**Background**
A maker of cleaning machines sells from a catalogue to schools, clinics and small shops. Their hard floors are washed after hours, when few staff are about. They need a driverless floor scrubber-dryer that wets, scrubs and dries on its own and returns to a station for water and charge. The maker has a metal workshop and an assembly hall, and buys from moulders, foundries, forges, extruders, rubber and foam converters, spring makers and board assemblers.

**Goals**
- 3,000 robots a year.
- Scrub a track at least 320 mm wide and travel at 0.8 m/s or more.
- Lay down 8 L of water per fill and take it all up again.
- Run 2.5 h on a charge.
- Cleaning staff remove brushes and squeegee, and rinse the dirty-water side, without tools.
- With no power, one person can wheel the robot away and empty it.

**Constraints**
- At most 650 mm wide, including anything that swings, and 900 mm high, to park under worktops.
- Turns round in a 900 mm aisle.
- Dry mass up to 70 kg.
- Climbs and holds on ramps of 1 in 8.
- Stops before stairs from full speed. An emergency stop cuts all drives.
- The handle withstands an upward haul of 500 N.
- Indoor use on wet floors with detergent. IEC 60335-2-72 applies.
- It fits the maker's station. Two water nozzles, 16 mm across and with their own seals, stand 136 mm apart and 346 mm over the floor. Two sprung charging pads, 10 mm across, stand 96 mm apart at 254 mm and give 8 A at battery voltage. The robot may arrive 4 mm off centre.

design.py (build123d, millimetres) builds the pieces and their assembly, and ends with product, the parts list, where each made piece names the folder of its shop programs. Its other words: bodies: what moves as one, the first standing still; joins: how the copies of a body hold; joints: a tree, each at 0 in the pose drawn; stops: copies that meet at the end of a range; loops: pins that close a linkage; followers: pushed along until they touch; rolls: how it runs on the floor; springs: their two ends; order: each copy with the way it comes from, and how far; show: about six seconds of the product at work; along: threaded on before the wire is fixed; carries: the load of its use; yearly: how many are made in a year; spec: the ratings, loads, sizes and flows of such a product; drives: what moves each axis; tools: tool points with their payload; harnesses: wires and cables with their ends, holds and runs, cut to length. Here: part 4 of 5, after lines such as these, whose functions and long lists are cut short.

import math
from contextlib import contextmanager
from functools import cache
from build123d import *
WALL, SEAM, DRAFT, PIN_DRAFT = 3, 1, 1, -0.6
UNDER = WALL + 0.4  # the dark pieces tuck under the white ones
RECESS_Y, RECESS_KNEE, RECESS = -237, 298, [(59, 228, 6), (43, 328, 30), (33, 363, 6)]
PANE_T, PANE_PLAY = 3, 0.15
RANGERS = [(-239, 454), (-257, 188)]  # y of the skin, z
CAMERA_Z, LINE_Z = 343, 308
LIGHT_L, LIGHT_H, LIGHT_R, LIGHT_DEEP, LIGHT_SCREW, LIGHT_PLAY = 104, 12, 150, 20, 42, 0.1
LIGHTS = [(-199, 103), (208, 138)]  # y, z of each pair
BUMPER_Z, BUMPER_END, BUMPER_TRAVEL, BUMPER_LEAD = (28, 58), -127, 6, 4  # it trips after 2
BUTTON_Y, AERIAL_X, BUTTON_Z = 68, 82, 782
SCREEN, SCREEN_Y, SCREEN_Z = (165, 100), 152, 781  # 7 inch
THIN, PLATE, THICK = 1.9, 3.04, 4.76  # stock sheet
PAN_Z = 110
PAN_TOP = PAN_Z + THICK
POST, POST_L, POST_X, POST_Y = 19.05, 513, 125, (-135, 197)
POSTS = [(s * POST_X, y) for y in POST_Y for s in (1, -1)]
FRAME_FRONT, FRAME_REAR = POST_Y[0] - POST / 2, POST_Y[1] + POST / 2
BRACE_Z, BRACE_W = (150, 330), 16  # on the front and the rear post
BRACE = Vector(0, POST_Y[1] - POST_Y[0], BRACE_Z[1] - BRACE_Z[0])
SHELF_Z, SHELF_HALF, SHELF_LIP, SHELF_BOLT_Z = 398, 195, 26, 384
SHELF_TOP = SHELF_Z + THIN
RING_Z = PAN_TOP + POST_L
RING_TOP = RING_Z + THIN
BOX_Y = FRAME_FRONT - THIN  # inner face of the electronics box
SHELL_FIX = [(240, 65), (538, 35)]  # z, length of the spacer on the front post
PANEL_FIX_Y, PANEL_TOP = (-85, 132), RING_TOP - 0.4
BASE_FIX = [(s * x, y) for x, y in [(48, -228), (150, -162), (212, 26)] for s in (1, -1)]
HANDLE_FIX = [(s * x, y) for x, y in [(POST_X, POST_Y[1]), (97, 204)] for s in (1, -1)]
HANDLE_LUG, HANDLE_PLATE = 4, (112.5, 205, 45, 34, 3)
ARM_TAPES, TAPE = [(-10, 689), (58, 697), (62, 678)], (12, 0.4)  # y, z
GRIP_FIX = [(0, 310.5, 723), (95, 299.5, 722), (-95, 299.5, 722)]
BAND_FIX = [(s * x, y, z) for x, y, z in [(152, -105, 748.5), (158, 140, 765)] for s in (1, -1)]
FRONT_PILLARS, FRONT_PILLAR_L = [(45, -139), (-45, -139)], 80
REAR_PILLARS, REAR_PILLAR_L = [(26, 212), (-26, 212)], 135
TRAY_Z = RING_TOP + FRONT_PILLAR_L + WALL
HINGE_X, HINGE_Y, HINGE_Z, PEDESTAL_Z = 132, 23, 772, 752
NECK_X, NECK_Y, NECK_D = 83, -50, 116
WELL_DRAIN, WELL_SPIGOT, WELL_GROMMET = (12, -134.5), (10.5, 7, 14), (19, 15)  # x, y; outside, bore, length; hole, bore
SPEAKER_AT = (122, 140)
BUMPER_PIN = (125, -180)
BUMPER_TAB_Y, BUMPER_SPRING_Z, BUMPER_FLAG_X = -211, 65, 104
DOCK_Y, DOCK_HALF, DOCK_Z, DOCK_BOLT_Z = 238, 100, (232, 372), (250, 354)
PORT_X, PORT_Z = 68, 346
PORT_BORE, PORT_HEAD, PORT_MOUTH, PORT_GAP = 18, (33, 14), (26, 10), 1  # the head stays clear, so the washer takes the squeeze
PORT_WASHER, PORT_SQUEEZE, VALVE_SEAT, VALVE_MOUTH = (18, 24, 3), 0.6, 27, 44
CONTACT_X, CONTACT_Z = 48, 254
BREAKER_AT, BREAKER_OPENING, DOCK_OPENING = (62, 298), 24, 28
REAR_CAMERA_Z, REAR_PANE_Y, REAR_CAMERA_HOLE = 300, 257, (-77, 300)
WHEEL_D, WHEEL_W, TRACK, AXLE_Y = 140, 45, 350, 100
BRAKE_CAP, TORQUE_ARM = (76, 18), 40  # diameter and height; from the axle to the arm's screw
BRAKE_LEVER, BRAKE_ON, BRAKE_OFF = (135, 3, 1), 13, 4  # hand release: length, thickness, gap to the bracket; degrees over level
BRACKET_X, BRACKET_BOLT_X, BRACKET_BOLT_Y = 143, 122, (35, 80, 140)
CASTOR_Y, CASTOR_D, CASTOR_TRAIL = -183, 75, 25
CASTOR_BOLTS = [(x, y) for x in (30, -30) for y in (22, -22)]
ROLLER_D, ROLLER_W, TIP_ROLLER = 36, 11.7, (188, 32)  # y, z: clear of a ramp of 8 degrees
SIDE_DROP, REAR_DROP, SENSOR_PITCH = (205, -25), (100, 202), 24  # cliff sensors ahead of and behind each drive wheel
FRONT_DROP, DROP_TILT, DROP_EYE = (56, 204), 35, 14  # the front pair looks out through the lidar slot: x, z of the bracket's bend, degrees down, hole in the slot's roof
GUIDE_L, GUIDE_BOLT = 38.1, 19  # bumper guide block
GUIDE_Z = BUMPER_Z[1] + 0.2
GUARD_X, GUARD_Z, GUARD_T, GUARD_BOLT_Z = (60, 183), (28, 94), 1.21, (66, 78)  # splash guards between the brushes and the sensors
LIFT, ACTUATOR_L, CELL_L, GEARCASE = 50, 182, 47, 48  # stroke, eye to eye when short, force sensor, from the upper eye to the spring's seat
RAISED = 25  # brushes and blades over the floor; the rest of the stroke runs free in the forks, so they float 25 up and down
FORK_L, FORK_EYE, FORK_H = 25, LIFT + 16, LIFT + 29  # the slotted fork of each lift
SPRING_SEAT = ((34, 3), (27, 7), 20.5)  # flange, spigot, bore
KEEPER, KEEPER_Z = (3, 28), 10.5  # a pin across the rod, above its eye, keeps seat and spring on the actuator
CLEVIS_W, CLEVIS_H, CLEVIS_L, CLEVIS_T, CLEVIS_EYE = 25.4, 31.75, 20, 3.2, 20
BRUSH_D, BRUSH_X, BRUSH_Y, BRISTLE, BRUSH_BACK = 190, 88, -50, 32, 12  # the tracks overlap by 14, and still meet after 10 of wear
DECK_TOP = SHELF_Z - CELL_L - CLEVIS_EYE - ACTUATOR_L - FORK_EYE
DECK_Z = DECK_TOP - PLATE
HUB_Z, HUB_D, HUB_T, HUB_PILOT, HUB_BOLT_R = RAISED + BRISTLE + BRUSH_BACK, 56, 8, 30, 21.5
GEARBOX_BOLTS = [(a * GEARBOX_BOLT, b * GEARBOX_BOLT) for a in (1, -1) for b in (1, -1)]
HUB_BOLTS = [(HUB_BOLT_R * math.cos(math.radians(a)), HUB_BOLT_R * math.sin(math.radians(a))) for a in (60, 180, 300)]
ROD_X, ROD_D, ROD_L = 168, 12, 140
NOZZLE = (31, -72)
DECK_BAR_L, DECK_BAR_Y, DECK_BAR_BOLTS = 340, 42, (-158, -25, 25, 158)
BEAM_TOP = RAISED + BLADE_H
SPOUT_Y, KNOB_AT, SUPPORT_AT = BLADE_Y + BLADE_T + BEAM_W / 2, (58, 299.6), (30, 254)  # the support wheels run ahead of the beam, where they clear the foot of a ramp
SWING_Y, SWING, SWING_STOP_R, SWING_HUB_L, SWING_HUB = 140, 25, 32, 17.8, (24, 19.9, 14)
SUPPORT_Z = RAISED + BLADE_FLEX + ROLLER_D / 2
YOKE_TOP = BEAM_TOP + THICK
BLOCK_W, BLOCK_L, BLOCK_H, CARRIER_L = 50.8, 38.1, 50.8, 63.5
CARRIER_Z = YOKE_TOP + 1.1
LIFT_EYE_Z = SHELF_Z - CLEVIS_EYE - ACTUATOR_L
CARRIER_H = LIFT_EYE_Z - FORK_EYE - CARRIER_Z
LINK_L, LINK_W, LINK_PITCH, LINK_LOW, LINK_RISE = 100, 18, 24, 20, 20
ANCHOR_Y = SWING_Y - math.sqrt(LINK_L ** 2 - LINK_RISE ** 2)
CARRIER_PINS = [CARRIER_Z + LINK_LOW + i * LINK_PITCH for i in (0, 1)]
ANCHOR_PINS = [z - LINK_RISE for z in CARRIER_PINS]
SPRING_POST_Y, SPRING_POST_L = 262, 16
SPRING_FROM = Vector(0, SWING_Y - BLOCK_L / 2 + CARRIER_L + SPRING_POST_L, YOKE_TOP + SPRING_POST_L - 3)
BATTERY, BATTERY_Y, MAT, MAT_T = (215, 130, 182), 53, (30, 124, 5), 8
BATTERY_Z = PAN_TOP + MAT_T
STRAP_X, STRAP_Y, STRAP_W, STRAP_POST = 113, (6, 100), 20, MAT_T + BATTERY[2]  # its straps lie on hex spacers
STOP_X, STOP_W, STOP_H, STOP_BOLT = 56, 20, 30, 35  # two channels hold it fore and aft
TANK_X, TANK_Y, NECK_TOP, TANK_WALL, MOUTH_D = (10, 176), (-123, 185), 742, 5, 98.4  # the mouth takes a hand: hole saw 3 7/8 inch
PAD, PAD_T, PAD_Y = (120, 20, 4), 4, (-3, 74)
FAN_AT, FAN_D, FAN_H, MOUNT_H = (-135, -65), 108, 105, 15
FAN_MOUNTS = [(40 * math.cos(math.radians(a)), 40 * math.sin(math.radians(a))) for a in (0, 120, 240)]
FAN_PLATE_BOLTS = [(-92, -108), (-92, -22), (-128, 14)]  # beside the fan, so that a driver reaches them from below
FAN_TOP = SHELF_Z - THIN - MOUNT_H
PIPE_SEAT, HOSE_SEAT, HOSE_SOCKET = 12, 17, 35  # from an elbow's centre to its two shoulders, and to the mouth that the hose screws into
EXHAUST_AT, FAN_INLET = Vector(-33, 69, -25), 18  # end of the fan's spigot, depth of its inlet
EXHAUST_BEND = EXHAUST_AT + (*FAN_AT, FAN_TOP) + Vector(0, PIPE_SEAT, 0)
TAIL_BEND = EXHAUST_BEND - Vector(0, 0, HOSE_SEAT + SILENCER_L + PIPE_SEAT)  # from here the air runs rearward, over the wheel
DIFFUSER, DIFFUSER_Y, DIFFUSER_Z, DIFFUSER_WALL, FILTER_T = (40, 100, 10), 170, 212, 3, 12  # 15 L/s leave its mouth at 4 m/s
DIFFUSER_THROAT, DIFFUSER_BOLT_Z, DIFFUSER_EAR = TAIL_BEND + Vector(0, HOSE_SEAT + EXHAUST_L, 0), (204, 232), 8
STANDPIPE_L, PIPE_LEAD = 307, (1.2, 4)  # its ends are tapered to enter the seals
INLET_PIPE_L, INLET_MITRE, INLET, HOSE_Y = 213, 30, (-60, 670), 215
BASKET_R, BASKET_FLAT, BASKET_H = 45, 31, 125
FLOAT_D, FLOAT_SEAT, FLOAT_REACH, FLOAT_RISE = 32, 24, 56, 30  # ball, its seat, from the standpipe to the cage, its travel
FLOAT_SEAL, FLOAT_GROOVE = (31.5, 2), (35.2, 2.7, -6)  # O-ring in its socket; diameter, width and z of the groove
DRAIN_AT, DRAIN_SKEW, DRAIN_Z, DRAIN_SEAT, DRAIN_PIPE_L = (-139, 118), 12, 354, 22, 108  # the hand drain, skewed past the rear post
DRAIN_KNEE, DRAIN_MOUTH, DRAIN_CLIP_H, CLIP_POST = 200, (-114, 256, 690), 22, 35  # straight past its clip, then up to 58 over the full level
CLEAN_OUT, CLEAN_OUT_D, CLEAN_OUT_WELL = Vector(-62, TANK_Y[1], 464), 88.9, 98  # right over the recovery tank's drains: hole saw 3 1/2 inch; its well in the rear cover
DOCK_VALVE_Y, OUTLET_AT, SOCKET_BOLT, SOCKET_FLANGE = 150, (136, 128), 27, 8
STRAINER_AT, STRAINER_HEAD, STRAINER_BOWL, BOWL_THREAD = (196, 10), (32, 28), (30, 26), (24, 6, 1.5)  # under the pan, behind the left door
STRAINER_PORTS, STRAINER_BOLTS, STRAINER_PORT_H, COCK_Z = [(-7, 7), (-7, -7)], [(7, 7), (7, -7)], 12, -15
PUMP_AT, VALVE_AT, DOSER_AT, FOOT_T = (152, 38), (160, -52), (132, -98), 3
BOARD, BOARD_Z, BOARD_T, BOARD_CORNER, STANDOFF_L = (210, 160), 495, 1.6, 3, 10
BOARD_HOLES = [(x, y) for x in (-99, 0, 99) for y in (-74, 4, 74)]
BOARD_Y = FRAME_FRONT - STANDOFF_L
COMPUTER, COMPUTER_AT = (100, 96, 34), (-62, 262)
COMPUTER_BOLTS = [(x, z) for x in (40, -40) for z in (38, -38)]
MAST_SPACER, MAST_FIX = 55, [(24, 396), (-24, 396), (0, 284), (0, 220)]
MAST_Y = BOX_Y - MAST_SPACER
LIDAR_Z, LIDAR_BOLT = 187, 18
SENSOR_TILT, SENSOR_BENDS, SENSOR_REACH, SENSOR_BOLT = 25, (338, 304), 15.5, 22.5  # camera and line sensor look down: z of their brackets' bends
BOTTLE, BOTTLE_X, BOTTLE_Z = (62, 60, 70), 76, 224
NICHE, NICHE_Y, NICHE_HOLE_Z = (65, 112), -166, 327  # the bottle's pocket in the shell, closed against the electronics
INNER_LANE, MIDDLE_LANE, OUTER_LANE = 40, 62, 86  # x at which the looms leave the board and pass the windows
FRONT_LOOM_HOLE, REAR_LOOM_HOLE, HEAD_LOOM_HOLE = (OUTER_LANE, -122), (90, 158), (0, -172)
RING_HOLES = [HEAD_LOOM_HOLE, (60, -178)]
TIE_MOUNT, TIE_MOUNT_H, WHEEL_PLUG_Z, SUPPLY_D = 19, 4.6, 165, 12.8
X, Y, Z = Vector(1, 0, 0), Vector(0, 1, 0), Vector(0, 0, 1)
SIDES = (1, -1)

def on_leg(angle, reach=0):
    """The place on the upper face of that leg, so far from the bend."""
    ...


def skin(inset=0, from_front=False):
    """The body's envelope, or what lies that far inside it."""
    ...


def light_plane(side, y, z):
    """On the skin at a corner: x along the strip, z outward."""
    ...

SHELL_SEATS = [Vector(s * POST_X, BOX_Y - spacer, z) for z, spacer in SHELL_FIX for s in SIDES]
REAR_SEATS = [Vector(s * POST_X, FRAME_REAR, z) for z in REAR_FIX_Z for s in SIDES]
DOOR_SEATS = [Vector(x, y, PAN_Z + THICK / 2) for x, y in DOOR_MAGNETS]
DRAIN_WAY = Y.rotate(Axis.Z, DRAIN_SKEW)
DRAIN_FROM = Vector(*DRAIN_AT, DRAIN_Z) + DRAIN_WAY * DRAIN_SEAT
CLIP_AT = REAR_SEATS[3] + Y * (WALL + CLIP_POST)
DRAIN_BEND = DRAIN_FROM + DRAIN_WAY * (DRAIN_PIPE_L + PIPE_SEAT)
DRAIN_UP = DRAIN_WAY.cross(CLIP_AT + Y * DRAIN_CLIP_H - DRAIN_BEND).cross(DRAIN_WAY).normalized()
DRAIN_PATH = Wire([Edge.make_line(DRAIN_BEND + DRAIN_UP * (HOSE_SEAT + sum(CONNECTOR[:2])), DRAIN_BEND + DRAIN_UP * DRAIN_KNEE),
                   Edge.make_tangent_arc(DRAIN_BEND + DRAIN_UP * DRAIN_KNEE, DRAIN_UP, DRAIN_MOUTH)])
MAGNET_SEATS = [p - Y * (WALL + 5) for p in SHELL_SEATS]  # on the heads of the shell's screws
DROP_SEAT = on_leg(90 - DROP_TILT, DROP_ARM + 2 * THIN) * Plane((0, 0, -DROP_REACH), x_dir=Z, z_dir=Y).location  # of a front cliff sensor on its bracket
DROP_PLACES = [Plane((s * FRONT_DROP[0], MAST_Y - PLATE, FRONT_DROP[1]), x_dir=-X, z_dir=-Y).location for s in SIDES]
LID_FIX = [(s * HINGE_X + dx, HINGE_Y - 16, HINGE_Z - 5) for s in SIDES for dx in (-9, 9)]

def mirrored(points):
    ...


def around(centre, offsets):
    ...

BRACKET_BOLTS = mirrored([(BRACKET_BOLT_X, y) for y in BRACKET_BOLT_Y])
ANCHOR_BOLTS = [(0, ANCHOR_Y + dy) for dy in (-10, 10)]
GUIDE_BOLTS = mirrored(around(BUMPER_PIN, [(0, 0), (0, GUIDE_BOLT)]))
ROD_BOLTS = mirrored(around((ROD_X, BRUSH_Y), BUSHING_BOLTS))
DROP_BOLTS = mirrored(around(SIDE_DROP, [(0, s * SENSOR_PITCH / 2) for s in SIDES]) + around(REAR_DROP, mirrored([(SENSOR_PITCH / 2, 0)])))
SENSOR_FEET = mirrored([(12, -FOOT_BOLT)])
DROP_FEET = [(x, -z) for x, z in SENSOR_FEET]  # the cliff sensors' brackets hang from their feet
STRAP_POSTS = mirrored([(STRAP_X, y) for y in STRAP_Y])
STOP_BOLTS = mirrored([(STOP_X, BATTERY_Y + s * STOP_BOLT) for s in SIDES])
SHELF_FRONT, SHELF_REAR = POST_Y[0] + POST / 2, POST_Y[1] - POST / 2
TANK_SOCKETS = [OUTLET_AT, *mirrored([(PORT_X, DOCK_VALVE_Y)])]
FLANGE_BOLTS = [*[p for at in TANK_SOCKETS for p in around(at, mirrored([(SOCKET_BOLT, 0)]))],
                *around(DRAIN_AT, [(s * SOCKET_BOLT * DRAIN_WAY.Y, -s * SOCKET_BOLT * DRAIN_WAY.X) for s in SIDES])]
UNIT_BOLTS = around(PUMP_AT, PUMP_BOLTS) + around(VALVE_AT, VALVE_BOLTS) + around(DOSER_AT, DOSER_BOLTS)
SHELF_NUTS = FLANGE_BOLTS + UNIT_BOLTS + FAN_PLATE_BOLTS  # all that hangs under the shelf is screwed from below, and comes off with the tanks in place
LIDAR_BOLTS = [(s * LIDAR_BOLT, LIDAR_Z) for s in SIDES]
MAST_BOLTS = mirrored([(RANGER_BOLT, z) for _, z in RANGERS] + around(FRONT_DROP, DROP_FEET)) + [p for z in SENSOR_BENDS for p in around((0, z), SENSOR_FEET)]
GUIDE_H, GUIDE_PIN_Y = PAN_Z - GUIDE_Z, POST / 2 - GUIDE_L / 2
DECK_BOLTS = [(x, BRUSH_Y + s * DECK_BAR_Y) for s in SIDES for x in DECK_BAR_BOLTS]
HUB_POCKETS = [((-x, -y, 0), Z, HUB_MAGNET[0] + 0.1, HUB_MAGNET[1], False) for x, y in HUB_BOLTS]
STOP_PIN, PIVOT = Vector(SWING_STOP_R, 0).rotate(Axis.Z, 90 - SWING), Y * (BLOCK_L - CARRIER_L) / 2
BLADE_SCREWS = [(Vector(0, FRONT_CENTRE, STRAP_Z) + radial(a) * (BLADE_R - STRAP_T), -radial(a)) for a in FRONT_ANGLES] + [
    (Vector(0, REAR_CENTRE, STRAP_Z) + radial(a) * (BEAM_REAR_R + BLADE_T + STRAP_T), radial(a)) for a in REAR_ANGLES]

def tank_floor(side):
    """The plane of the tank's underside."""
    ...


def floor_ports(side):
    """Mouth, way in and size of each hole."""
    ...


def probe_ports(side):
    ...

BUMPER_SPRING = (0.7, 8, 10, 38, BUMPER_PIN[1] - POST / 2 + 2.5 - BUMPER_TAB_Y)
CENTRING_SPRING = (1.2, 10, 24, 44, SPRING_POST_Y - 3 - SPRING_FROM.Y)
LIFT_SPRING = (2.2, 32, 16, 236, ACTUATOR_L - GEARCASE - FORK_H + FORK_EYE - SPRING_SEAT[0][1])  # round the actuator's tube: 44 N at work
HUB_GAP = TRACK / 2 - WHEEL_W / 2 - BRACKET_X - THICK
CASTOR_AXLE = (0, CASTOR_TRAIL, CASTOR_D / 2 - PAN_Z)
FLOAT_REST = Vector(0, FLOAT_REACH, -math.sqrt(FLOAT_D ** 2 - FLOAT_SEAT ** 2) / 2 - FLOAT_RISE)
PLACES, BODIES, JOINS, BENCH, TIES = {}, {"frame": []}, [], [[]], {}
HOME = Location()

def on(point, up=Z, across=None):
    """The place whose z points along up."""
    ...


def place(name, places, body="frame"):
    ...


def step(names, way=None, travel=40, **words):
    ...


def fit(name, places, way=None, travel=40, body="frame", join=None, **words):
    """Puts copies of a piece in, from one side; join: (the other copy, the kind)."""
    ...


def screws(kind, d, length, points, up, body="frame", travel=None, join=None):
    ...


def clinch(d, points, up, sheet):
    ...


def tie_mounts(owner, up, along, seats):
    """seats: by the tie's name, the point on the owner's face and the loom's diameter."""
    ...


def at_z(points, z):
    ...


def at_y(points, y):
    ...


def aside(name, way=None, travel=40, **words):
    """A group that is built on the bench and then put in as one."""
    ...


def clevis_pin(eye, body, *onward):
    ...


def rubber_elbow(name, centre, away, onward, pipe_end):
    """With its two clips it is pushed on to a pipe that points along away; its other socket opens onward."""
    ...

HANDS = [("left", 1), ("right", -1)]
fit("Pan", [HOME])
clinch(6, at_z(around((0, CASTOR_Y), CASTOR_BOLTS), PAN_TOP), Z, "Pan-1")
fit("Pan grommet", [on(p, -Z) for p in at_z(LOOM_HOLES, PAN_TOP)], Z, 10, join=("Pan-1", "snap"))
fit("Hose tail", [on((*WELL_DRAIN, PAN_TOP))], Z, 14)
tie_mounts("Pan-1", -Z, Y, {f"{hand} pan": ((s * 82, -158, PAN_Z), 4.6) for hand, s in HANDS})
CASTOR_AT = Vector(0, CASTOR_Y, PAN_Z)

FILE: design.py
screws("Button", 6, 12, at_z(around((0, CASTOR_Y), CASTOR_BOLTS), PAN_Z - 3), -Z)
STRAINER_TOP = Vector(*STRAINER_AT, PAN_Z)
COCK_AT = STRAINER_TOP + (STRAINER_HEAD[0] / 2, 0, COCK_Z)  # shut, it lets the bowl come off dry; open with the bowl off, it drains the clean tank
step(place("Strainer", [on(STRAINER_TOP)]) + place("Strainer bowl", [on(STRAINER_TOP - Z * STRAINER_HEAD[1])]) + place("Strainer cock", [on(COCK_AT, X)], "cock"), -Z)
screws("Button", 4, 12, at_z(around(STRAINER_AT, STRAINER_BOLTS), PAN_TOP), Z)
fit("Drop sensor", [on(p, -Z, across) for at, across in [(SIDE_DROP, X), (REAR_DROP, Y)] for p in at_z(mirrored([at]), PAN_Z)], -Z)
screws("Button", 3, 8, at_z(DROP_BOLTS, PAN_Z - 3), -Z)
tie_mounts("Pan-1", Z, X, {f"{hand} sill": ((s * 162, -96, PAN_TOP), 2.4) for hand, s in HANDS})
for hand, s in HANDS:
    with aside(f"{hand} bumper guide", -Z, 60):
        fit("Bumper guide", [on((s * BUMPER_PIN[0], BUMPER_PIN[1] - GUIDE_PIN_Y, GUIDE_Z))])
        seat = Vector(s * (BUMPER_PIN[0] - POST / 2), BUMPER_PIN[1], GUIDE_Z + 27)
        fit("Bumper sensor", [on(seat, X * -s, Z * s)], X * -s)
        screws("Button", 3, 8, [seat + (-3 * s, dy, 0) for dy in (2, 14)], X * -s)
        back = BUMPER_PIN[1] - POST / 2 + GUIDE_L
        fit("Splash guard", [on((0, back + GUARD_T * (s > 0), 0), Y * -s, X * s)], Y)  # the right one is turned over
        screws("Button", 4, 8, [(s * BUMPER_PIN[0], back + GUARD_T, z) for z in GUARD_BOLT_Z], Y)
screws("Button", 5, 12, at_z(GUIDE_BOLTS, PAN_TOP), Z)

# squeegee linkage
SWING_AT = Vector(0, SWING_Y, CARRIER_Z)
LINKS = [(f"{level} {hand} link", s, i) for i, level in enumerate(("lower", "upper")) for hand, s in HANDS]
LINK_WAY = Vector(0, SWING_Y - ANCHOR_Y, LINK_RISE).normalized()
with aside("squeegee linkage", -Z, 90):
    fit("Carrier", [on(SWING_AT - PIVOT)], body="carrier")
    fit("Spring post", [on(SPRING_FROM - Y * SPRING_POST_L, Y)], Y, 12, "carrier")
    fit("Lift fork", [on(SWING_AT + Z * CARRIER_H)], Z, body="carrier")
    screws("Button", 6, 12, [SWING_AT + Z * (CARRIER_H + THIN)], Z, "carrier", FORK_H + 12)
    with aside("yoke", -Z, 30):
        fit("Yoke", [HOME], body="squeegee")
        fit("Swing hub", [on((0, SWING_Y, YOKE_TOP))], -Z, 10, "squeegee", ("Yoke-1", "weld"))  # TIG
        for z, up in [(YOKE_TOP, Z), (YOKE_TOP - SWING_HUB_L, -Z)]:
            fit("Swing bush", [on((0, SWING_Y, z), up)], up, 12, "squeegee", ("Swing hub-1", "press"))
        fit("Spring post", [on((0, SPRING_POST_Y, YOKE_TOP))], Z, 12, "squeegee")
        for hand, s in HANDS:
            axle = Vector(s * SUPPORT_AT[0], SUPPORT_AT[1], SUPPORT_Z)
            fit("Roller", [on(axle + X * 6 * s, X)], X * s, 20, f"{hand} support wheel")
            fit("Shoulder screw 8x12", [on(axle, X * s)], X * s, 26, "squeegee")
            fit("Jam nut", [on(axle - X * THICK * s, X * -s)], X * -s, 12, "squeegee")
    fit("Shoulder screw 12x20", [on(SWING_AT, -Z)], -Z, body="carrier", join=("Carrier-1", "glue"))
    SWING_STOP = fit("Shoulder screw 8x12", [on(SWING_AT + STOP_PIN, -Z)], -Z, body="carrier", join=("Carrier-1", "glue"))[0]
    fit("Centring spring", [on(SPRING_FROM, Y)], Z, 20, "carrier")
    for body, s, i in LINKS:
        face = Vector(s * (BLOCK_W / 2 + 1.1), ANCHOR_Y, ANCHOR_PINS[i])
        with aside(body, X * s, 20):
            link = fit("Link", [on(face + LINK_WAY * LINK_L / 2, X * s, LINK_WAY)], body=body)[0]
            fit("Link bush", [on(face + LINK_WAY * LINK_L * k, X * -s) for k in (0, 1)], X * -s, 8, body, (link, "press"))
        fit("Shoulder screw 8x6", [on((s * BLOCK_W / 2, SWING_Y, CARRIER_PINS[i]), X * s)], X * s, 20, "carrier", ("Carrier-1", "glue"))
    fit("Link anchor", [on((0, ANCHOR_Y, PAN_Z - BLOCK_H))], -Y, 50)
    for s in SIDES:
        fit("Shoulder screw 8x6", [on((s * BLOCK_W / 2, ANCHOR_Y, z), X * s) for z in ANCHOR_PINS], X * s, 20, join=("Link anchor-1", "glue"))
screws("Button", 6, 16, at_z(ANCHOR_BOLTS, PAN_TOP), Z)

# drive wheels and battery
for i, (hand, s) in enumerate(HANDS, 1):
    with aside(f"{hand} drive", -Z, 60):
        bracket = fit(f"{hand.title()} wheel bracket", [HOME])[0]
        clinch(6, [(s * BRACKET_BOLT_X, y, PAN_Z - THICK) for y in BRACKET_BOLT_Y], -Z, bracket)
        axle = on((s * (BRACKET_X + THICK), AXLE_Y, WHEEL_D / 2), X * s)
        step(place("Hub stator", [axle]) + place("Hub wheel", [axle], f"{hand} wheel") + place("Brake lever", [axle * Rot(0, 0, s * BRAKE_ON)], f"{hand} brake lever"), X * s)
        arm = Vector(s * (BRACKET_X - THICK), AXLE_Y, WHEEL_D / 2)
        fit("Torque arm", [on(arm, X * s)], X * -s, 22)
        screws("Button", 6, 10, [arm + Y * TORQUE_ARM], X * -s)
        fit("Axle nut", [on(arm, X * -s)], X * -s, 16, join=(f"Hub stator-{i}", "glue"))
        fit("Roller", [on((s * (BRACKET_X - 6), *TIP_ROLLER), X)], X * -s, 20, f"{hand} anti-tip roller")
        fit("Shoulder screw 8x12", [on((s * BRACKET_X, *TIP_ROLLER), X * -s)], X * -s, 26)
        fit("Jam nut", [on((s * (BRACKET_X + THICK), *TIP_ROLLER), X * s)], X * s, 12)
screws("Button", 6, 16, at_z(BRACKET_BOLTS, PAN_TOP), Z)
fit("Battery stop", [on((s * STOP_X, BATTERY_Y, PAN_TOP)) for s in SIDES], Z)
screws("Button", 5, 12, at_z(STOP_BOLTS, PAN_TOP + PLATE), Z)
fit("Battery mat", [on((s * 84, BATTERY_Y, PAN_TOP)) for s in SIDES], Z, join=("Pan-1", "glue"))
fit("Battery", [on((0, BATTERY_Y, BATTERY_Z))], Z)
fit(f"Spacer {STRAP_POST}", [on(p) for p in at_z(STRAP_POSTS, PAN_TOP)], Z, 14)
fit("Battery strap", [on((0, y, PAN_TOP + STRAP_POST)) for y in STRAP_Y], Z)
screws("Button", 5, 12, at_z(STRAP_POSTS, PAN_TOP + STRAP_POST + PLATE), Z)

# posts and brush deck
fit("Front post", [on(p) for p in at_z(POSTS[:2], PAN_TOP)], Z)
screws("Button", 6, 16, at_z(POSTS[:2], PAN_Z), -Z, travel=PAN_Z)
fit("Rear post", [on(p) for p in at_z(POSTS[2:], PAN_TOP)], Z)
screws("Button", 6, 16, at_z(POSTS[2:], PAN_Z), -Z)
for s in SIDES:  # with the left panel and brace, the strainer's hoses, the straps and their left spacers off, the battery slides out over the wheel
    fit("Brace", [on((s * (POST_X + POST / 2), sum(POST_Y) / 2, sum(BRACE_Z) / 2), X * s, BRACE)], X * s)
    screws("Button", 5, 16, [(s * (POST_X + POST / 2 + THICK), y, z) for y, z in zip(POST_Y, BRACE_Z)], X * s)
fit("Linear bushing", [on(p) for p in at_z(mirrored([(ROD_X, BRUSH_Y)]), PAN_TOP)], Z)
screws("Button", 4, 10, at_z(ROD_BOLTS, PAN_TOP + 6), Z)
DECK_AT = Vector(0, BRUSH_Y, DECK_TOP)
with aside("deck", -Z, ROD_L):
    fit("Deck plate", [HOME], body="deck")
    fit("Deck bar", [on(DECK_AT + (-DECK_BAR_L / 2, s * DECK_BAR_Y, POST / 2), X) for s in SIDES], Z, body="deck")
    screws("Button", 5, 12, at_z(DECK_BOLTS, DECK_Z), -Z, "deck")
    fit("Lift fork", [on(DECK_AT)], Z, body="deck")
    screws("Button", 6, 16, [DECK_AT + Z * THIN], Z, "deck", FORK_H + 16)
    fit("Lock nut", [on(DECK_AT - Z * PLATE, -Z)], -Z, 14, "deck")
    fit("Nozzle", [on(p) for p in at_z(mirrored([NOZZLE]), DECK_TOP)], Z, 12, "deck")
    fit("Jam nut", [on(p, -Z) for p in at_z(mirrored([NOZZLE]), DECK_Z)], -Z, 12, "deck")
    fit("Guide rod", [on(DECK_AT + X * s * ROD_X) for s in SIDES], Z, body="deck")
    screws("Button", 6, 16, at_z(mirrored([(ROD_X, BRUSH_Y)]), DECK_Z), -Z, "deck")
    for i, (hand, s) in enumerate(HANDS, 1):
        centre, body = (s * BRUSH_X, BRUSH_Y), f"{hand} brush"
        step(place("Gearmotor", [on((*centre, DECK_TOP))], "deck") + place("Gearmotor shaft", [on((*centre, DECK_TOP))], body), Z)
        screws("Button", 5, 12, at_z(around(centre, GEARBOX_BOLTS), DECK_Z), -Z, "deck")
        with aside(f"{hand} hub", -Z, 40):
            hub = fit("Brush hub", [on((*centre, HUB_Z))], body=body)[0]
            fit("Drive stud", [on(p, -Z) for p in at_z(around(centre, HUB_BOLTS), HUB_Z)], -Z, 12, body, (hub, "glue"))  # their heads turn the brush
            magnets = fit("Hub magnet", [on(Vector(*centre, HUB_Z) + p) for p, *_ in HUB_POCKETS], -Z, 12, body, (hub, "glue"))
        fit("Hub washer", [on((*centre, HUB_Z - BRUSH_BACK), -Z)], -Z, body=body)
        screws("Button", 5, 12, [(*centre, HUB_Z - BRUSH_BACK - 2)], -Z, body, join=(f"Gearmotor shaft-{i}", "glue"))
        step(place("Brush", [on((*centre, HUB_Z))], body) + place("Drive plate", [on((*centre, HUB_Z))], body), -Z, 20)
        JOINS += [[magnet, f"Drive plate-{i}", "magnet"] for magnet in magnets]

# the shelf, with what hangs under it
for i, (hand, s) in enumerate(HANDS, 1):
    tie_mounts(f"Rear post-{i}", X * -s, Z, {f"{hand} post {k}": ((s * (POST_X - POST / 2), POST_Y[1], z), d)
                                             for k, (z, d) in enumerate([(180, 2.2), (290, 8), (410, 2.4)]) if s > 0 or z < SHELF_Z})
with aside("exhaust", -X, 90):  # joined with solvent cement
    fit("Diffuser", [HOME])
    fit("Exhaust pipe", [on(DIFFUSER_THROAT, -Y)], -Y, 25, join=("Diffuser-1", "glue"))
    fit("Exhaust elbow", [on(TAIL_BEND, -Z)], -Y, 25, join=("Exhaust pipe-1", "glue"))
    fit("Silencer", [on(EXHAUST_BEND - Z * HOSE_SEAT)], Z, 20, join=("Exhaust elbow-1", "glue"))
screws("Button", 5, 25, [(-POST_X, DIFFUSER_Y, z) for z in DIFFUSER_BOLT_Z], -Y)
JOINS += [["Silencer-1", "Rubber elbow-1", "press"]]
DECK_EYES = [DECK_AT + Z * FORK_EYE, DECK_AT + Z * (FORK_EYE + ACTUATOR_L)]
SQUEEGEE_EYES = [Vector(0, SWING_Y, LIFT_EYE_Z), Vector(0, SWING_Y, LIFT_EYE_Z + ACTUATOR_L)]
LIFTS = [("deck", "deck", DECK_EYES, -X), ("squeegee", "carrier", SQUEEGEE_EYES, X)]  # name, the body that it lifts, its eyes, its turn
with aside("shelf", Z, 520):
    fit("Shelf", [HOME])
    for y, up in [(SHELF_FRONT + THIN, Y), (SHELF_REAR - THIN, -Y)]:
        clinch(5, at_y(mirrored([(POST_X, SHELF_BOLT_Z)]), y), up, "Shelf-1")
    for s in SIDES:
        clinch(4, [(s * (SHELF_HALF - THIN), y, SHELF_BOLT_Z) for y in PANEL_FIX_Y], X * -s, "Shelf-1")
    clinch(4, at_z(SHELF_NUTS, SHELF_TOP), Z, "Shelf-1")
    tie_mounts("Shelf-1", -Z, Y, {**{f"{hand} shelf {i}": ((s * x, y, SHELF_Z), 9.8) for hand, s in HANDS for i, (x, y) in enumerate([(MIDDLE_LANE, -70), (80, 12), (98, 90)])},
                                  **{f"supply {i}": ((x, y, SHELF_Z), SUPPLY_D) for i, (x, y) in enumerate([(36, -70), (33, 15), (30, 100)])}})
    fit("Force sensor", [on((0, BRUSH_Y, SHELF_Z))], -Z)
    screws("Button", 6, 12, [(0, BRUSH_Y, SHELF_TOP)], Z)
    fit("Clevis", [on((0, BRUSH_Y, SHELF_Z - CELL_L), -Z), on((0, SWING_Y, SHELF_Z), -Z)], -Z)
    screws("Button", 6, 12, [(0, BRUSH_Y, SHELF_Z - CELL_L - CLEVIS_T)], -Z)
    screws("Button", 6, 16, [(0, SWING_Y, SHELF_Z - CLEVIS_T)], -Z)
    fit("Lock nut", [on((0, SWING_Y, SHELF_TOP))], Z, 14)
    for name, body, (_, eye), across in LIFTS:
        with aside(f"{name} lift", -Z):  # the spring is pressed home in a jig and pinned: the unit is then handled with its 57 N shut in
            _, ram = step(place("Actuator", [on(eye, Z, across)], f"{name} actuator") + place("Actuator rod", [on(eye)], f"{name} rod"))
            foot = eye - Z * (GEARCASE + LIFT_SPRING[4])
            fit("Lift spring", [on(foot)], -Z, 160, f"{name} actuator")
            fit("Spring seat", [on(foot - Z * SPRING_SEAT[0][1])], -Z, body=body)
            fit("Spring pin", [on(eye + (0, -KEEPER[1] / 2, KEEPER_Z - ACTUATOR_L), Y, X)], -Y, 30, f"{name} rod", (ram, "press"))
        clevis_pin(eye, "frame", [6, 0, 0], [0, 0, -260])
    with aside("fan", -Z, 40):
        fit("Fan", [on((*FAN_AT, FAN_TOP))])
        fit("Fan mount", [on(p) for p in at_z(around(FAN_AT, FAN_MOUNTS), FAN_TOP)], Z, 12)
        FAN_SEAL = fit("Tank grommet", [on((*FAN_AT, FAN_TOP), -Z)], Z, 20, join=("Fan-1", "snap"))[0]
        fit("Fan plate", [on((0, 0, SHELF_Z - THIN))], Z)
        screws("Button", 4, 8, at_z(around(FAN_AT, FAN_MOUNTS), SHELF_Z), Z)
        rubber_elbow("fan elbow", EXHAUST_BEND, Y, -Z, "Fan-1")
    screws("Button", 4, 6, at_z(FAN_PLATE_BOLTS, SHELF_Z - THIN), -Z)
    fit("Drain outlet", [on((*DRAIN_AT, SHELF_Z), Z, DRAIN_WAY.cross(Z))], -Z)
    fit("Tank outlet", [on((*OUTLET_AT, SHELF_Z))], -Z)
    fit("Dock valve", [on(p) for p in at_z(TANK_SOCKETS[1:], SHELF_Z)], -Z)
    screws("Button", 4, 12, at_z(FLANGE_BOLTS, SHELF_Z - SOCKET_FLANGE), -Z)
    for name, centre in [("Pump", PUMP_AT), ("Solenoid valve", VALVE_AT), ("Dosing pump", DOSER_AT)]:
        fit(name, [on((*centre, SHELF_Z), -Z)], -Z)
    screws("Button", 4, 8, at_z(UNIT_BOLTS, SHELF_Z - FOOT_T), -Z)
    pads = fit("Tank pad", [on((s * sum(TANK_X) / 2, y, SHELF_TOP)) for s in SIDES for y in PAD_Y], Z, join=("Shelf-1", "glue"))
    for under, y, layers in zip(pads[2:], PAD_Y, (3, 2)):  # stacked under the sloping floor
        for layer in range(1, layers):
            under = fit("Tank pad", [on((-sum(TANK_X) / 2, y, SHELF_TOP + layer * PAD_T))], Z, join=(under, "glue"))[0]
screws("Button", 5, 25, at_y(mirrored([(POST_X, SHELF_BOLT_Z)]), FRAME_REAR), Y)
clevis_pin(DECK_EYES[0], "deck rod", [6, 0, 0], [0, 0, 90], [220, 0, 0])
clevis_pin(SQUEEGEE_EYES[0], "squeegee rod")
JOINS += [["Spring seat-1", "Lift fork-2", "rests"], ["Spring seat-2", "Lift fork-1", "rests"]]

# top ring, tanks and pipes
with aside("ring", Z, 30):
    fit("Top ring", [HOME])
    clinch(6, at_z(HANDLE_FIX[2:], RING_Z), -Z, "Top ring-1")
    clinch(5, at_z(FRONT_PILLARS, RING_Z), -Z, "Top ring-1")
    fit("Ring grommet", [on(p, -Z) for p in at_z(RING_HOLES, RING_TOP)], Z, 10, join=("Top ring-1", "snap"))
    fit("Hose grommet", [on((*WELL_DRAIN, RING_TOP), -Z)], Z, 10, join=("Top ring-1", "snap"))
    tie_mounts("Top ring-1", Z, X, {"ring": ((0, -200, RING_TOP), 2.4)})
screws("Button", 6, 16, at_z(POSTS[:2], RING_TOP), Z)
fit("Handle liner", [HOME], Z)
PLATE_TOP = RING_TOP + HANDLE_LUG + THICK
fit("Handle plate", [on((0, 0, PLATE_TOP - THICK)), on((0, 0, PLATE_TOP), -Z, -X)], Z, 110)  # the right one is turned over
screws("Button", 6, 25, at_z(HANDLE_FIX[:2], PLATE_TOP), Z)
screws("Button", 6, 16, at_z(HANDLE_FIX[2:], PLATE_TOP), Z)
fit(f"Spacer {FRONT_PILLAR_L}", [on(p) for p in at_z(FRONT_PILLARS, RING_TOP)], Z, 14)
STANDPIPE_TOP = Vector(*FAN_AT, FAN_TOP - FAN_INLET + STANDPIPE_L)
fit("Standpipe", [on(STANDPIPE_TOP - Z * STANDPIPE_L)], Z, 270, join=(FAN_SEAL, "press"))
for name, s in [("Clean tank", 1), ("Recovery tank", -1)]:
    with aside(name.lower(), Z, 330):
        vessel = fit(name, [HOME])[0]
        fit("Tank grommet", [on(mouth, way) for mouth, way, _ in floor_ports(s)], -tank_floor(s).z_dir, 12, join=(vessel, "snap"))
        fit("Neck seal", [on((s * NECK_X, NECK_Y, TRAY_Z - WALL), -Z)], Z, 50)  # it seals the well, and holds the tank down
        if s < 0:
            seals = fit("Tank grommet", [on((INLET[0], TANK_Y[1], INLET[1]), -Y)], Y, 12, join=(vessel, "snap"))
            fit("Inlet pipe", [on((INLET[0], HOSE_Y - PIPE_SEAT, INLET[1]), -Y)], Y, 220, join=(seals[0], "press"))
        (mouth, way, _), *lower = probe_ports(s)
        fit("Level probe", [on(mouth, -way)], -way, 20, join=(vessel, "press"))
    for mouth, way, _ in lower:
        fit("Level probe", [on(mouth, -way)], -way, 20, join=(vessel, "press"))
with aside("float valve", path=[[0, 0, 12.5], [-NECK_X - FAN_AT[0], NECK_Y - FAN_AT[1] - FLOAT_REACH / 2, 0], [0, 0, 130]]):  # by hand, through the mouth; it pulls off for rinsing
    step(place("Float valve", [on(STANDPIPE_TOP)]) + place("Float ball", [on(STANDPIPE_TOP + FLOAT_REST)], "float"))
    fit("O-ring", [on(STANDPIPE_TOP + Z * FLOAT_GROOVE[2])], -Z, 60, join=("Float valve-1", "press"))
JOINS += [["O-ring-1", "Standpipe-1", "press"]]  # squeezed by a fifth between pipe and groove
fit("Inlet elbow", [on((INLET[0], HOSE_Y, INLET[1]), Y, -X)], Y, 20, join=("Inlet pipe-1", "glue"))  # solvent cement
fit("Debris basket", [on((-NECK_X, NECK_Y, NECK_TOP))], Z, BASKET_H + 10)
for vessel, s in [("Clean tank-1", 1), ("Recovery tank-1", -1)]:  # the caps are stretched on, and pull off by hand
    fit("Tank cap", [on((s * NECK_X, NECK_Y, NECK_TOP + (s < 0)))], Z, 20, join=(vessel, "press"))

# dock panel
LUG_Y = DOCK_Y - THIN - 1.6 - 3
with aside("dock", Y, 80):
    fit("Dock panel", [HOME])
    contacts = mirrored([(CONTACT_X, CONTACT_Z)])
    fit("Contact bush", [on(p, Y) for p in at_y(contacts, DOCK_Y)], Y, 10)
    fit("Contact", [on(p, Y) for p in at_y(contacts, DOCK_Y + 12)], Y)
    fit("Nylon washer", [on(p, -Y) for p in at_y(contacts, DOCK_Y - THIN)], -Y, 24)
    fit("Contact nut", [on(p, -Y) for p in at_y(contacts, DOCK_Y - THIN - 1.6)], -Y, 24)
    fit("Contact nut", [on(p, -Y) for p in at_y(contacts, LUG_Y - 1)], -Y, 24)  # over the ring terminal
    tie_mounts("Dock panel-1", -Y, Z, {"dock": ((32, DOCK_Y - THIN, 322), SUPPLY_D)})
    fit("Breaker", [on((BREAKER_AT[0], DOCK_Y - THIN, BREAKER_AT[1]), Y)], -Y, 24)
    fit("Panel nut M12", [on((BREAKER_AT[0], DOCK_Y, BREAKER_AT[1]), Y)], Y, 24)
    fit("Ring grommet", [on((REAR_CAMERA_HOLE[0], DOCK_Y, REAR_CAMERA_HOLE[1]), -Y)], Y, 10, join=("Dock panel-1", "snap"))
    fit("Depth camera", [on((0, DOCK_Y, REAR_CAMERA_Z), Y)], Y)  # it finds the dock's target, and watches the way when reversing
    screws("Button", 3, 8, at_y(mirrored([(SENSOR_BOLT, REAR_CAMERA_Z)]), DOCK_Y - THIN), -Y)
screws("Button", 5, 12, at_y(mirrored([(POST_X, z) for z in DOCK_BOLT_Z]), FRAME_REAR + THIN), Y)
fit("Port washer", [on((s * PORT_X, DOCK_VALVE_Y + VALVE_SEAT, PORT_Z), Y) for s in SIDES], Y, 70)
fit("Water port", [on((s * PORT_X, DOCK_Y + PORT_GAP, PORT_Z), Y) for s in SIDES], Y, 70)

# electronics
BOARD_PLACE = on((0, BOARD_Y, BOARD_Z), -Y)
with aside("electronics", -Y, 60):
    fit("Electronics box", [HOME])
    fit("Standoff", [on(p, -Y) for p in at_y(around((0, BOARD_Z), BOARD_HOLES), FRAME_FRONT)], Y, 14, join=("Electronics box-1", "press"))
    clinch(5, at_y(MAST_FIX, FRAME_FRONT), Y, "Electronics box-1")
    tie_mounts("Electronics box-1", Y, Z, {f"{hand} box {i}": ((s * OUTER_LANE, FRAME_FRONT, z), d) for hand, s in HANDS for i, (z, d) in enumerate([(275, 8.4), (165, 4.6)])})
    tie_mounts("Electronics box-1", -Y, Z, {f"head {i}": ((-116, BOX_Y, z), 6) for i, z in enumerate((515, 415))})
    fit(f"Spacer {MAST_SPACER}", [on(p, -Y) for p in at_y(MAST_FIX, BOX_Y)], -Y, 14)
    fit("Main board", [BOARD_PLACE], -Y, 70)
    screws("Button", 3, 8, at_y(around((0, BOARD_Z), BOARD_HOLES), BOARD_Y - BOARD_T), -Y)
    fit("Computer", [on((COMPUTER_AT[0], BOX_Y, COMPUTER_AT[1]), -Y)], -Y, 70)
    fit("Lidar", [on((0, BOX_Y, LIDAR_Z), -Y)], -Y, 70)
    screws("Button", 4, 8, at_y(around(COMPUTER_AT, COMPUTER_BOLTS) + LIDAR_BOLTS, FRAME_FRONT), Y)
    with aside("sensor mast", -Y, 30):
        fit("Sensor mast", [HOME])
        tie_mounts("Sensor mast-1", Y, Z, {f"mast {i}": ((7, MAST_Y, z), 4.2) for i, z in enumerate((372, 252))})
        fit("Ranger", [on((0, MAST_Y - PLATE, z), -Y) for _, z in RANGERS], -Y)
        for name, z in zip(("Depth camera", "Line sensor"), SENSOR_BENDS):
            with aside(name.lower(), -Y, 40):
                foot = on((0, MAST_Y - PLATE, z), -Y)
                bracket, seat = fit("Sensor bracket", [foot])[0], Plane(foot * on_leg(SENSOR_TILT, SENSOR_REACH))
                clinch(3, at_y(around((0, z), SENSOR_FEET), MAST_Y - PLATE - THIN), -Y, bracket)
                fit(name, [seat.location], seat.z_dir)
                screws("Button", 3, 8, [seat.from_local_coords((s * SENSOR_BOLT, 0, -THIN)) for s in SIDES], -seat.z_dir)
        for (hand, s), foot in zip(HANDS, DROP_PLACES):
            with aside(f"{hand} front cliff sensor", -Y, 40):
                bracket, seat = fit("Drop bracket", [foot])[0], Plane(foot * DROP_SEAT)
                clinch(3, at_y(around((s * FRONT_DROP[0], FRONT_DROP[1]), DROP_FEET), MAST_Y - PLATE - THIN), -Y, bracket)
                clinch(3, [seat.from_local_coords((0, k * SENSOR_PITCH / 2, -THIN)) for k in SIDES], -seat.z_dir, bracket)
                fit("Drop sensor", [seat.location], seat.z_dir, 8)
                screws("Button", 3, 8, [seat.from_local_coords((0, k * SENSOR_PITCH / 2, 3)) for k in SIDES], seat.z_dir)
        screws("Button", 3, 8, at_y(MAST_BOLTS, MAST_Y), Y)
    screws("Button", 5, 12, at_y(MAST_FIX, MAST_Y - PLATE), -Y)
screws("Button", 5, 25, at_y(mirrored([(POST_X, SHELF_BOLT_Z)]), BOX_Y), -Y)
for z, reach in SHELL_FIX:
    fit(f"Spacer {reach}", [on(p, -Y) for p in at_y(mirrored([(POST_X, z)]), BOX_Y)], -Y, 14)
fit("Lead seal", [on((*RING_HOLES[1], RING_TOP))], Z, 12, join=("Ring grommet-2", "press"))

# covers
for hand, s in HANDS:
    fit(f"{hand.title()} panel", [HOME], X * s, 200)
    screws("Button", 4, 8, [(s * (SHELF_HALF + WALL), y, SHELF_BOLT_Z) for y in PANEL_FIX_Y], X * s)
LIGHT_PLANES = [light_plane(s, y, z) for y, z in LIGHTS for s in SIDES]

def lights(planes, cover):
    for plane in planes:
        fit("Light strip", [plane.location], -plane.z_dir, 25, join=(cover, "glue"))
        fit("Light board", [plane.offset(-LIGHT_DEEP - BOARD_T).location], -plane.z_dir, 10)
        screws("Tapping", 2.9, 9.5, [plane.from_local_coords((s * LIGHT_SCREW, 0, -LIGHT_DEEP - BOARD_T)) for s in SIDES], -plane.z_dir)


with aside("base cover", -Y, 340):
    lights(LIGHT_PLANES[:2], fit("Base cover", [HOME])[0])
screws("Tapping", 4.2, 16, at_z(BASE_FIX, PAN_Z), -Z, travel=PAN_Z)
fit("Bumper", [HOME], -Z, 80, "bumper")
for i, pin in enumerate(at_z(mirrored([BUMPER_PIN]), GUIDE_Z), 1):
    fit("Shoulder screw 8x4", [on(pin, -Z)], -Z, 60, join=(f"Bumper guide-{i}", "glue"))
BUMPER_SEATS = [Vector(s * BUMPER_PIN[0], BUMPER_TAB_Y, BUMPER_SPRING_Z) for s in SIDES]
for s, seat in zip(SIDES, BUMPER_SEATS):
    fit("Bumper spring", [on(seat, Y)], path=[[0, 0, 20], [0, -8, 0], [-65 * s, 0, 0], [0, 0, -90]])
with aside("head", Z, 180):
    fit("Top cover", [HOME])
    fit("Insert", [on(p, -Z) for p in at_z(REAR_PILLARS, RING_TOP + REAR_PILLAR_L)], -Z, 14, join=("Top cover-1", "press"))  # knurled and melted in
    fit(f"Spacer {REAR_PILLAR_L}", [on(p, -Z) for p in at_z(REAR_PILLARS, RING_TOP + REAR_PILLAR_L)], -Z, 14)
    fit("Stop button", [on((0, BUTTON_Y, BUTTON_Z))], Z)
    fit("Panel nut M22", [on((0, BUTTON_Y, BUTTON_Z - WALL), -Z)], -Z)
    fit("Aerial", [on((s * AERIAL_X, BUTTON_Y, BUTTON_Z)) for s in SIDES], Z)
    fit("Panel nut M12", [on((s * AERIAL_X, BUTTON_Y, BUTTON_Z - WALL), -Z) for s in SIDES], -Z)
    fit("Screen", [on((0, SCREEN_Y, SCREEN_Z))], Z, join=("Top cover-1", "glue"))  # foam tape
    fit("Speaker", [on((*SPEAKER_AT, SCREEN_Z - WALL))], -Z, join=("Top cover-1", "glue"))
    with aside("lid", Z, 80):
        fit("Lid", [HOME], body="lid")
        for s in SIDES:
            pivot = on((s * HINGE_X, HINGE_Y, HINGE_Z))
            step(place("Hinge foot", [pivot]) + place("Hinge leaf", [pivot], "lid"), -Z)
        screws("Tapping", 2.9, 9.5, [(x, y, z - 2) for x, y, z in LID_FIX], -Z, "lid")
    screws("Button", 4, 10, [(s * HINGE_X + dx, HINGE_Y - 2, PEDESTAL_Z - WALL) for s in SIDES for dx in (-9, 9)], -Z)
    tie_mounts("Top cover-1", -Z, Y, {f"tray {i}": ((0, y, TRAY_Z - WALL), 7) for i, y in enumerate((-20, -92))})
    fit("Band", [HOME], -Z, 160)
    screws("Tapping", 3.5, 13, BAND_FIX, -Z)
    for s in SIDES:
        seats = [max(skin(UNDER).find_intersection_points(Axis((0, y, z), X)), key=lambda hit: s * hit[0].X) for y, z in ARM_TAPES]
        tapes = fit("Tape pad", [Plane(p + out * (UNDER - WALL) / 2, z_dir=out).location for p, out in seats], X * s, 15, join=("Band-1", "glue"))
        JOINS += [[tape, "Handle-1", "glue"] for tape in tapes]
    with aside("handle", Z, 220):
        fit("Handle", [HOME])
        for hand, s in HANDS:
            fit(f"{hand.title()} inset", [HOME], X * s, 15, join=("Handle-1", "glue"))
fit("Loom seal", [on((*HEAD_LOOM_HOLE, RING_TOP))], -Z, 12, join=("Ring grommet-1", "press"))  # the ring is now a closed roof over the electronics
for x, y in FRONT_PILLARS:
    for name, z in [("Sealing washer", TRAY_Z), ("Button screw M5x12", TRAY_Z + 1)]:
        fit(name, [on((x, y, z))], path=[[0, 0, 14], [-0.6 * x, -6, 0], [0, 0, 90]])
fit("Button screw M5x12", [on(p, -Z) for p in at_z(REAR_PILLARS, RING_Z)], path=[[0, 0, -14], [0, 130, 0]])
screws("Tapping", 3.5, 13, GRIP_FIX, -Z)
with aside("rear cover", Y, 320):
    lights(LIGHT_PLANES[2:], fit("Rear cover", [HOME])[0])
    fit("Camera window", [on((0, REAR_PANE_Y, REAR_CAMERA_Z), Y)], Y, 10, join=("Rear cover-1", "glue"))
screws("Button", 5, 12, [p + Y * WALL for p in REAR_SEATS[:3]], Y)
fit("Exhaust filter", [on((TAIL_BEND.X, DIFFUSER_Y, DIFFUSER_Z), Y)], Y, 80, join=("Diffuser-1", "press"))
fit("Clean-out plug", [on(CLEAN_OUT, Y)], Y, 100, join=("Recovery tank-1", "press"))
for hand, s in HANDS:
    with aside(f"{hand} door", X * s, 40):
        door = fit(f"{hand.title()} door", [HOME])[0]
        magnets = fit("Magnet", [on((s * p.X, p.Y, p.Z), X * s) for p in DOOR_SEATS], X * -s, 8, join=(door, "glue"))
    JOINS += [[magnet, "Pan-1", "magnet"] for magnet in magnets]

# the drain hose stands behind the right rear corner, up into the handle's loop; unclipped, unplugged and lowered, it empties the recovery tank without power
fit(f"Spacer {CLIP_POST}", [on(REAR_SEATS[3] + Y * WALL, Y)], Y)
fit("Pipe clip", [on(CLIP_AT, Y, Vector(DRAIN_UP.X, 0, DRAIN_UP.Z))], Y)
screws("Button", 5, 12, [CLIP_AT + Y * 2.5], Y)
fit("Drain pipe", [on(DRAIN_FROM, DRAIN_WAY)], DRAIN_WAY, 120, join=("Drain outlet-1", "glue"))  # solvent cement
fitting = rubber_elbow("drain elbow", DRAIN_BEND, DRAIN_WAY, DRAIN_UP, "Drain pipe-1")
fit("Hose connector", [on(DRAIN_BEND + DRAIN_UP * HOSE_SEAT, DRAIN_UP)], DRAIN_UP, 22, join=(fitting, "press"))
with aside("drain hose", DRAIN_UP, 30):
    fit("Drain hose", [HOME], join=("Hose connector-1", "press"))
    fit("Cuff clip", [on(DRAIN_PATH @ 0 + DRAIN_UP * 8, DRAIN_UP, DRAIN_WAY)], -DRAIN_UP, 16, join=("Drain hose-1", "clamp"))
fit("Drain plug", [on(DRAIN_MOUTH, DRAIN_PATH % 1, X.cross(DRAIN_PATH % 1))], DRAIN_PATH % 1, 26, join=("Drain hose-1", "press"))

# front shell and hatch
fit("Band seal", [HOME], -Y, 240, join=("Band-1", "glue"))
with aside("front shell", -Y, 330):
    fit("Front shell", [HOME])
    fit("Ranger window", [on((0, RANGERS[1][0] + PANE_T, RANGERS[1][1]), -Y)], -Y, 10, join=("Front shell-1", "glue"))
strikes = screws("Cap", 5, 12, [p - Y * WALL for p in SHELL_SEATS], -Y)
NICHE_UP = Z.rotate(Axis.X, DRAFT)  # the niche's floor falls toward the front, so that a spill runs out
fit("Detergent bottle", [on((BOTTLE_X, NICHE_Y, BOTTLE_Z), NICHE_UP) * Pos(0, -BOTTLE[1] / 2 - 0.3, 0)], join=("Front shell-1", "rests"), path=[[0, 0, 5], [0, -110, 0]])
with aside("hatch", -Y, 80):
    fit("Hatch", [HOME])
    for name, y, z in [("Ranger window", *RANGERS[0]), ("Camera window", RECESS_Y, CAMERA_Z), ("Line window", RECESS_Y, LINE_Z)]:
        fit(name, [on((0, y + PANE_T, z), -Y)], -Y, 20, join=("Hatch-1", "glue"))
    magnets = fit("Magnet", [on(p, -Y) for p in MAGNET_SEATS], Y, 8, join=("Hatch-1", "glue"))
JOINS += [[magnet, strike, "magnet"] for magnet, strike in zip(magnets, strikes)]

# squeegee
with aside("squeegee", -Z, 40):
    fit("Squeegee beam", [HOME], body="squeegee")
    for name, way in [("Front blade", -Y), ("Front clamp band", -Y), ("Rear blade", Y), ("Rear clamp band", Y)]:
        fit(name, [HOME], way, body="squeegee")
    for point, out in BLADE_SCREWS:
        screws("Button", 4, 10, [point], out, "squeegee")
fit("Knob", [on(p) for p in at_z(mirrored([KNOB_AT]), YOKE_TOP)], Z, 16, "squeegee")
CUFF_AT = Vector(0, SPOUT_Y, BEAM_TOP + 36)
fit("Hose cuff", [on(CUFF_AT)], Z, 22, "squeegee", ("Squeegee beam-1", "press"))  # stretched on, and pulled off by hand


# ================================================================ motion
def joint(name, parent, body, at, axis, span=None, kind="hinge", **words):
    return {"name": name, "type": kind, "on": parent, "moves": body, "at": list(at), "axis": list(axis), **({"range": span} if span else {}), **words}


def link_angle(drop):
    return math.degrees(math.asin((LINK_RISE - drop) / LINK_L) - math.asin(LINK_RISE / LINK_L))


JOINTS = [
    *[joint(f"{hand} wheel", "frame", f"{hand} wheel", (s * TRACK / 2, AXLE_Y, WHEEL_D / 2), X) for hand, s in HANDS],
    *[joint(f"{hand} brake release", "frame", f"{hand} brake lever", (s * (BRACKET_X + THICK + HUB_GAP / 2), AXLE_Y, WHEEL_D / 2), -X, [0, BRAKE_ON - BRAKE_OFF],
            holds_by=[f"Hub stator-{i}", f"Brake lever-{i}"]) for i, (hand, s) in enumerate(HANDS, 1)],
    joint("water cock", "frame", "cock", COCK_AT, X, [0, 90], holds_by=["Strainer-1", "Strainer cock-1"]),
    joint("castor swivel", "frame", "castor fork", CASTOR_AT, Z),
    joint("castor wheel", "castor fork", "castor wheel", CASTOR_AT + CASTOR_AXLE, X),
    *[joint(f"{hand} anti-tip roller", "frame", f"{hand} anti-tip roller", (s * (BRACKET_X - 6), *TIP_ROLLER), X) for hand, s in HANDS],
    joint("deck actuator tilt", "frame", "deck actuator", DECK_EYES[1], X),
    joint("deck lift", "deck actuator", "deck rod", DECK_EYES[0], Z, [-LIFT, 0], "slide"),
    joint("deck guide", "frame", "deck", DECK_AT + X * ROD_X, Z, [-LIFT, 0], "slide"),
    *[joint(f"{hand} brush", "deck", f"{hand} brush", (s * BRUSH_X, BRUSH_Y, DECK_TOP), Z) for hand, s in HANDS],
    joint("squeegee actuator tilt", "frame", "squeegee actuator", SQUEEGEE_EYES[1], X),
    joint("squeegee lift", "squeegee actuator", "squeegee rod", SQUEEGEE_EYES[0], Z, [-LIFT, 0], "slide"),
    joint("squeegee float", "frame", LINKS[0][0], (BLOCK_W / 2 + 3, ANCHOR_Y, ANCHOR_PINS[0]), X, [link_angle(LIFT), 0], after={"squeegee lift": -LIFT}),
    *[joint(body, "frame", body, (s * (BLOCK_W / 2 + 3), ANCHOR_Y, ANCHOR_PINS[i]), X) for body, s, i in LINKS[1:]],
    joint("carrier", LINKS[0][0], "carrier", (BLOCK_W / 2 + 3, SWING_Y, CARRIER_PINS[0]), X),
    joint("squeegee swing", "carrier", "squeegee", SWING_AT, Z, [-SWING, SWING]),
    *[joint(f"{hand} support wheel", "squeegee", f"{hand} support wheel", (s * (SUPPORT_AT[0] + 6), SUPPORT_AT[1], SUPPORT_Z), X) for hand, s in HANDS],
    joint("bumper", "frame", "bumper", (0, BUMPER_PIN[1], BUMPER_Z[1]), Y, [0, BUMPER_TRAVEL], "slide"),
    joint("lid", "frame", "lid", (0, HINGE_Y, HINGE_Z), -X, [0, 90], holds_by=["Hinge foot-1", "Hinge leaf-1"]),
    joint("float", "frame", "float", STANDPIPE_TOP + FLOAT_REST, Z, [0, FLOAT_RISE], "slide", holds_by="load"),
]
LOOPS = [{"between": [body, "carrier"], "at": [s * (BLOCK_W / 2 + 3), SWING_Y, CARRIER_PINS[i]], "axis": list(X)} for body, s, i in LINKS[1:]] + [
    {"between": [body, f"{name} rod"], "type": "slot", "along": list(Z), "at": list(eyes[0]), "axis": list(X)} for name, body, eyes, _ in LIFTS]
FOLLOWERS = [{"joint": "deck guide", "between": ["Lift fork-2", "Clevis pin-3"], "toward": -1}]  # weight and spring keep each fork on its pin until the floor takes over
STOPS = [{"joint": name, "at": at, "between": pair} for name, ends, pair in [
    ("deck lift", (-LIFT, 0), ["Actuator rod-1", "Actuator-1"]), ("squeegee lift", (-LIFT, 0), ["Actuator rod-2", "Actuator-2"]),
    ("squeegee swing", (-SWING, SWING), ["Yoke-1", SWING_STOP]), ("bumper", (0, BUMPER_TRAVEL), ["Bumper-1", "Shoulder screw 8x4-1"]),
    ("squeegee float", (link_angle(LIFT), 0), ["Lift fork-1", "Clevis pin-4"]), ("lid", (0,), ["Lid-1", "Top cover-1"]), ("float", (0, FLOAT_RISE), ["Float ball-1", "Float valve-1"])] for at in ends]
DRIVES = [
    *[{"joint": f"{hand} wheel", "by": [f"Hub stator-{i}", f"Hub wheel-{i}"], "rated": 8.5, "peak": 25.5, "speed": 820, "brake": True} for i, (hand, _) in enumerate(HANDS, 1)],
    *[{"joint": f"{hand} brush", "by": [f"Gearmotor-{i}", f"Gearmotor shaft-{i}"], "rated": 3.8, "peak": 7.5, "speed": 1200, "brake": False} for i, (hand, _) in enumerate(HANDS, 1)],
    *[{"joint": name, "by": [f"Actuator-{i}", f"Actuator rod-{i}"], "rated": 500, "peak": 600, "speed": 10, "brake": True} for i, name in enumerate(("deck lift", "squeegee lift"), 1)],
]
SPRINGS = [*[{"copy": f"Bumper spring-{i}", "from": ["bumper", list(p)], "to": ["frame", list(p + Y * BUMPER_SPRING[4])]} for i, p in enumerate(BUMPER_SEATS, 1)],
           {"copy": "Centring spring-1", "from": ["carrier", list(SPRING_FROM)], "to": ["squeegee", list(SPRING_FROM + Y * CENTRING_SPRING[4])]},
           *[{"copy": f"Lift spring-{i}", "from": [body, list(eye - Z * (GEARCASE + LIFT_SPRING[4]))], "to": [f"{name} actuator", list(eye - Z * GEARCASE)]}
             for i, (name, body, (_, eye), _) in enumerate(LIFTS, 1)]]
SHOW = [{"light": True, "seconds": 0.3},
        {"move": {"deck lift": -RAISED, "squeegee lift": -RAISED, "squeegee float": link_angle(RAISED)}, "seconds": 2},
        {"move": {"roll": 400, "left brush": 1440, "right brush": -1440, "squeegee swing": 15}, "seconds": 1.5, "steady": True},
        {"move": {"roll": 800, "left brush": 2880, "right brush": -2880, "squeegee swing": 0}, "seconds": 1.5, "steady": True},
        {"move": {"deck lift": 0, "squeegee lift": 0, "squeegee float": 0, "lid": 85}, "seconds": 2}]


# ================================================================ wiring
# Rails   VBAT    25.6 V, 32 A with every drive at its rating: battery (BMS, 40 A fuse), main switch with 35 A breaker, 8 mm2, J1
#         VMOT    VBAT through the relays K1 and K2 in series (90 A, 60 V DC; load 32 A, 50 A at the wheels' peak), one on each contact of the stop
#                 button; they drop 0.5 s later, when the wheels have braked. K2 closes after a resistor has charged the drives; the controller
#                 reads the voltage behind each. Feeds every motor, brake, pump and valve
#         +24V    VBAT through 3 A: computer, relay coils, lights (0.5 A), converter;  +5V, through 0.5 A as SENSORS;  +3V3 0.3 A: controller
#         DOCK    8 A from the contacts through the main switch's second pole, J2, an ideal diode and 10 A; the contacts are dead off the dock
# Wheels  own drives on CAN, fused 10 A each, and spring-applied brakes, released by a low-side switch: rear looms J3 and J4.
#         Stopped, switched off or flat, the robot is wheeled with both release levers down
# Battery its BMS counts the charge, and reports it with current and temperature on CAN, J4
# Brushes own drivers, PWM, tacho and direction (tied low on the left, high on the right), fused 7.5 A each, front looms J5 and J6
# Fan     own driver, PWM and tacho, fused 15 A, J7;  lifts: DRV8871 bridges and potentiometers, deck J5, squeegee J4
# Water   pump, valve, dosing pump and dock valves: low-side switches, fused 5 A with the lifts and brakes, J3 and J4
# Inputs  force and bumper sensors J5 and J6, side and rear cliff sensors J3 to J6, level probes J3 and J11, rangers and front cliff sensors J10, stop button's two channels J9
# Computer J8 (supply and CAN); lidar, both depth cameras, line sensor and screen on its USB ports, aerials on coax; the speaker on the screen
def motor_leads(feed, amps, gauge=18):
    return [(feed, f"AWG{gauge} silicone red", amps), ("GND", f"AWG{gauge} silicone black", amps)]


def speed_leads(name):
    return [(f"{name}_PWM", "AWG24 silicone blue", 0.01), (f"{name}_TACHO", "AWG24 silicone yellow", 0.01)]


def sensor_leads(signal):
    return [("SENSORS", "AWG26 red", 0.05), (signal, "AWG26 white", 0.01), ("GND", "AWG26 black", 0.05)]


def coil_leads(name, amps):
    return [("AUX", "AWG22 orange", amps), (name, "AWG22 brown", amps)]


def lift_leads(name):
    return [(f"{name}_A", "AWG22 silicone orange", 0.9), (f"{name}_B", "AWG22 silicone violet", 0.9), ("POT_REF", "AWG26 silicone red", 0.01),
            (f"{name}_POT", "AWG26 silicone white", 0.01), ("GND", "AWG26 silicone black", 0.01)]


CAN = [("CANH", "yellow", 0.05), ("CANL", "green", 0.05)]  # a twisted pair
LIGHT_LEADS = [("LAMPS", "AWG26 red", 0.02), ("LIGHT", "AWG26 blue", 0.02)]
LOOMS = {}  # by the main board's socket: the units and their leads, in the order of its pins
for side, rear, front in [("L", "J3", "J5"), ("R", "J4", "J6")]:
    LOOMS[rear] = {"wheel": motor_leads(f"WHEEL_{side}", 5, 16) + CAN + coil_leads("BRAKE", 0.35), "port": coil_leads(f"PORT_{side}", 0.2), "light": LIGHT_LEADS,
                   "drop": sensor_leads(f"REAR_DROP_{side}")}
    LOOMS[front] = {"brush": motor_leads(f"BRUSH_{side}", 4.5) + speed_leads(f"BRUSH_{side}") + [(f"BRUSH_{side}_DIR", "AWG24 silicone white", 0.01)],
                    "bumper": sensor_leads(f"BUMP_{side}"), "light": LIGHT_LEADS, "side": sensor_leads(f"SIDE_DROP_{side}")}
LOOMS["J3"] |= {"probe": sensor_leads("CLEAN_LOW"), "pump": coil_leads("PUMP", 0.4), "valve": coil_leads("VALVE", 0.2), "doser": coil_leads("DOSER", 0.2)}
LOOMS["J4"] |= {"lift": lift_leads("SQUEEGEE"), "battery": CAN}
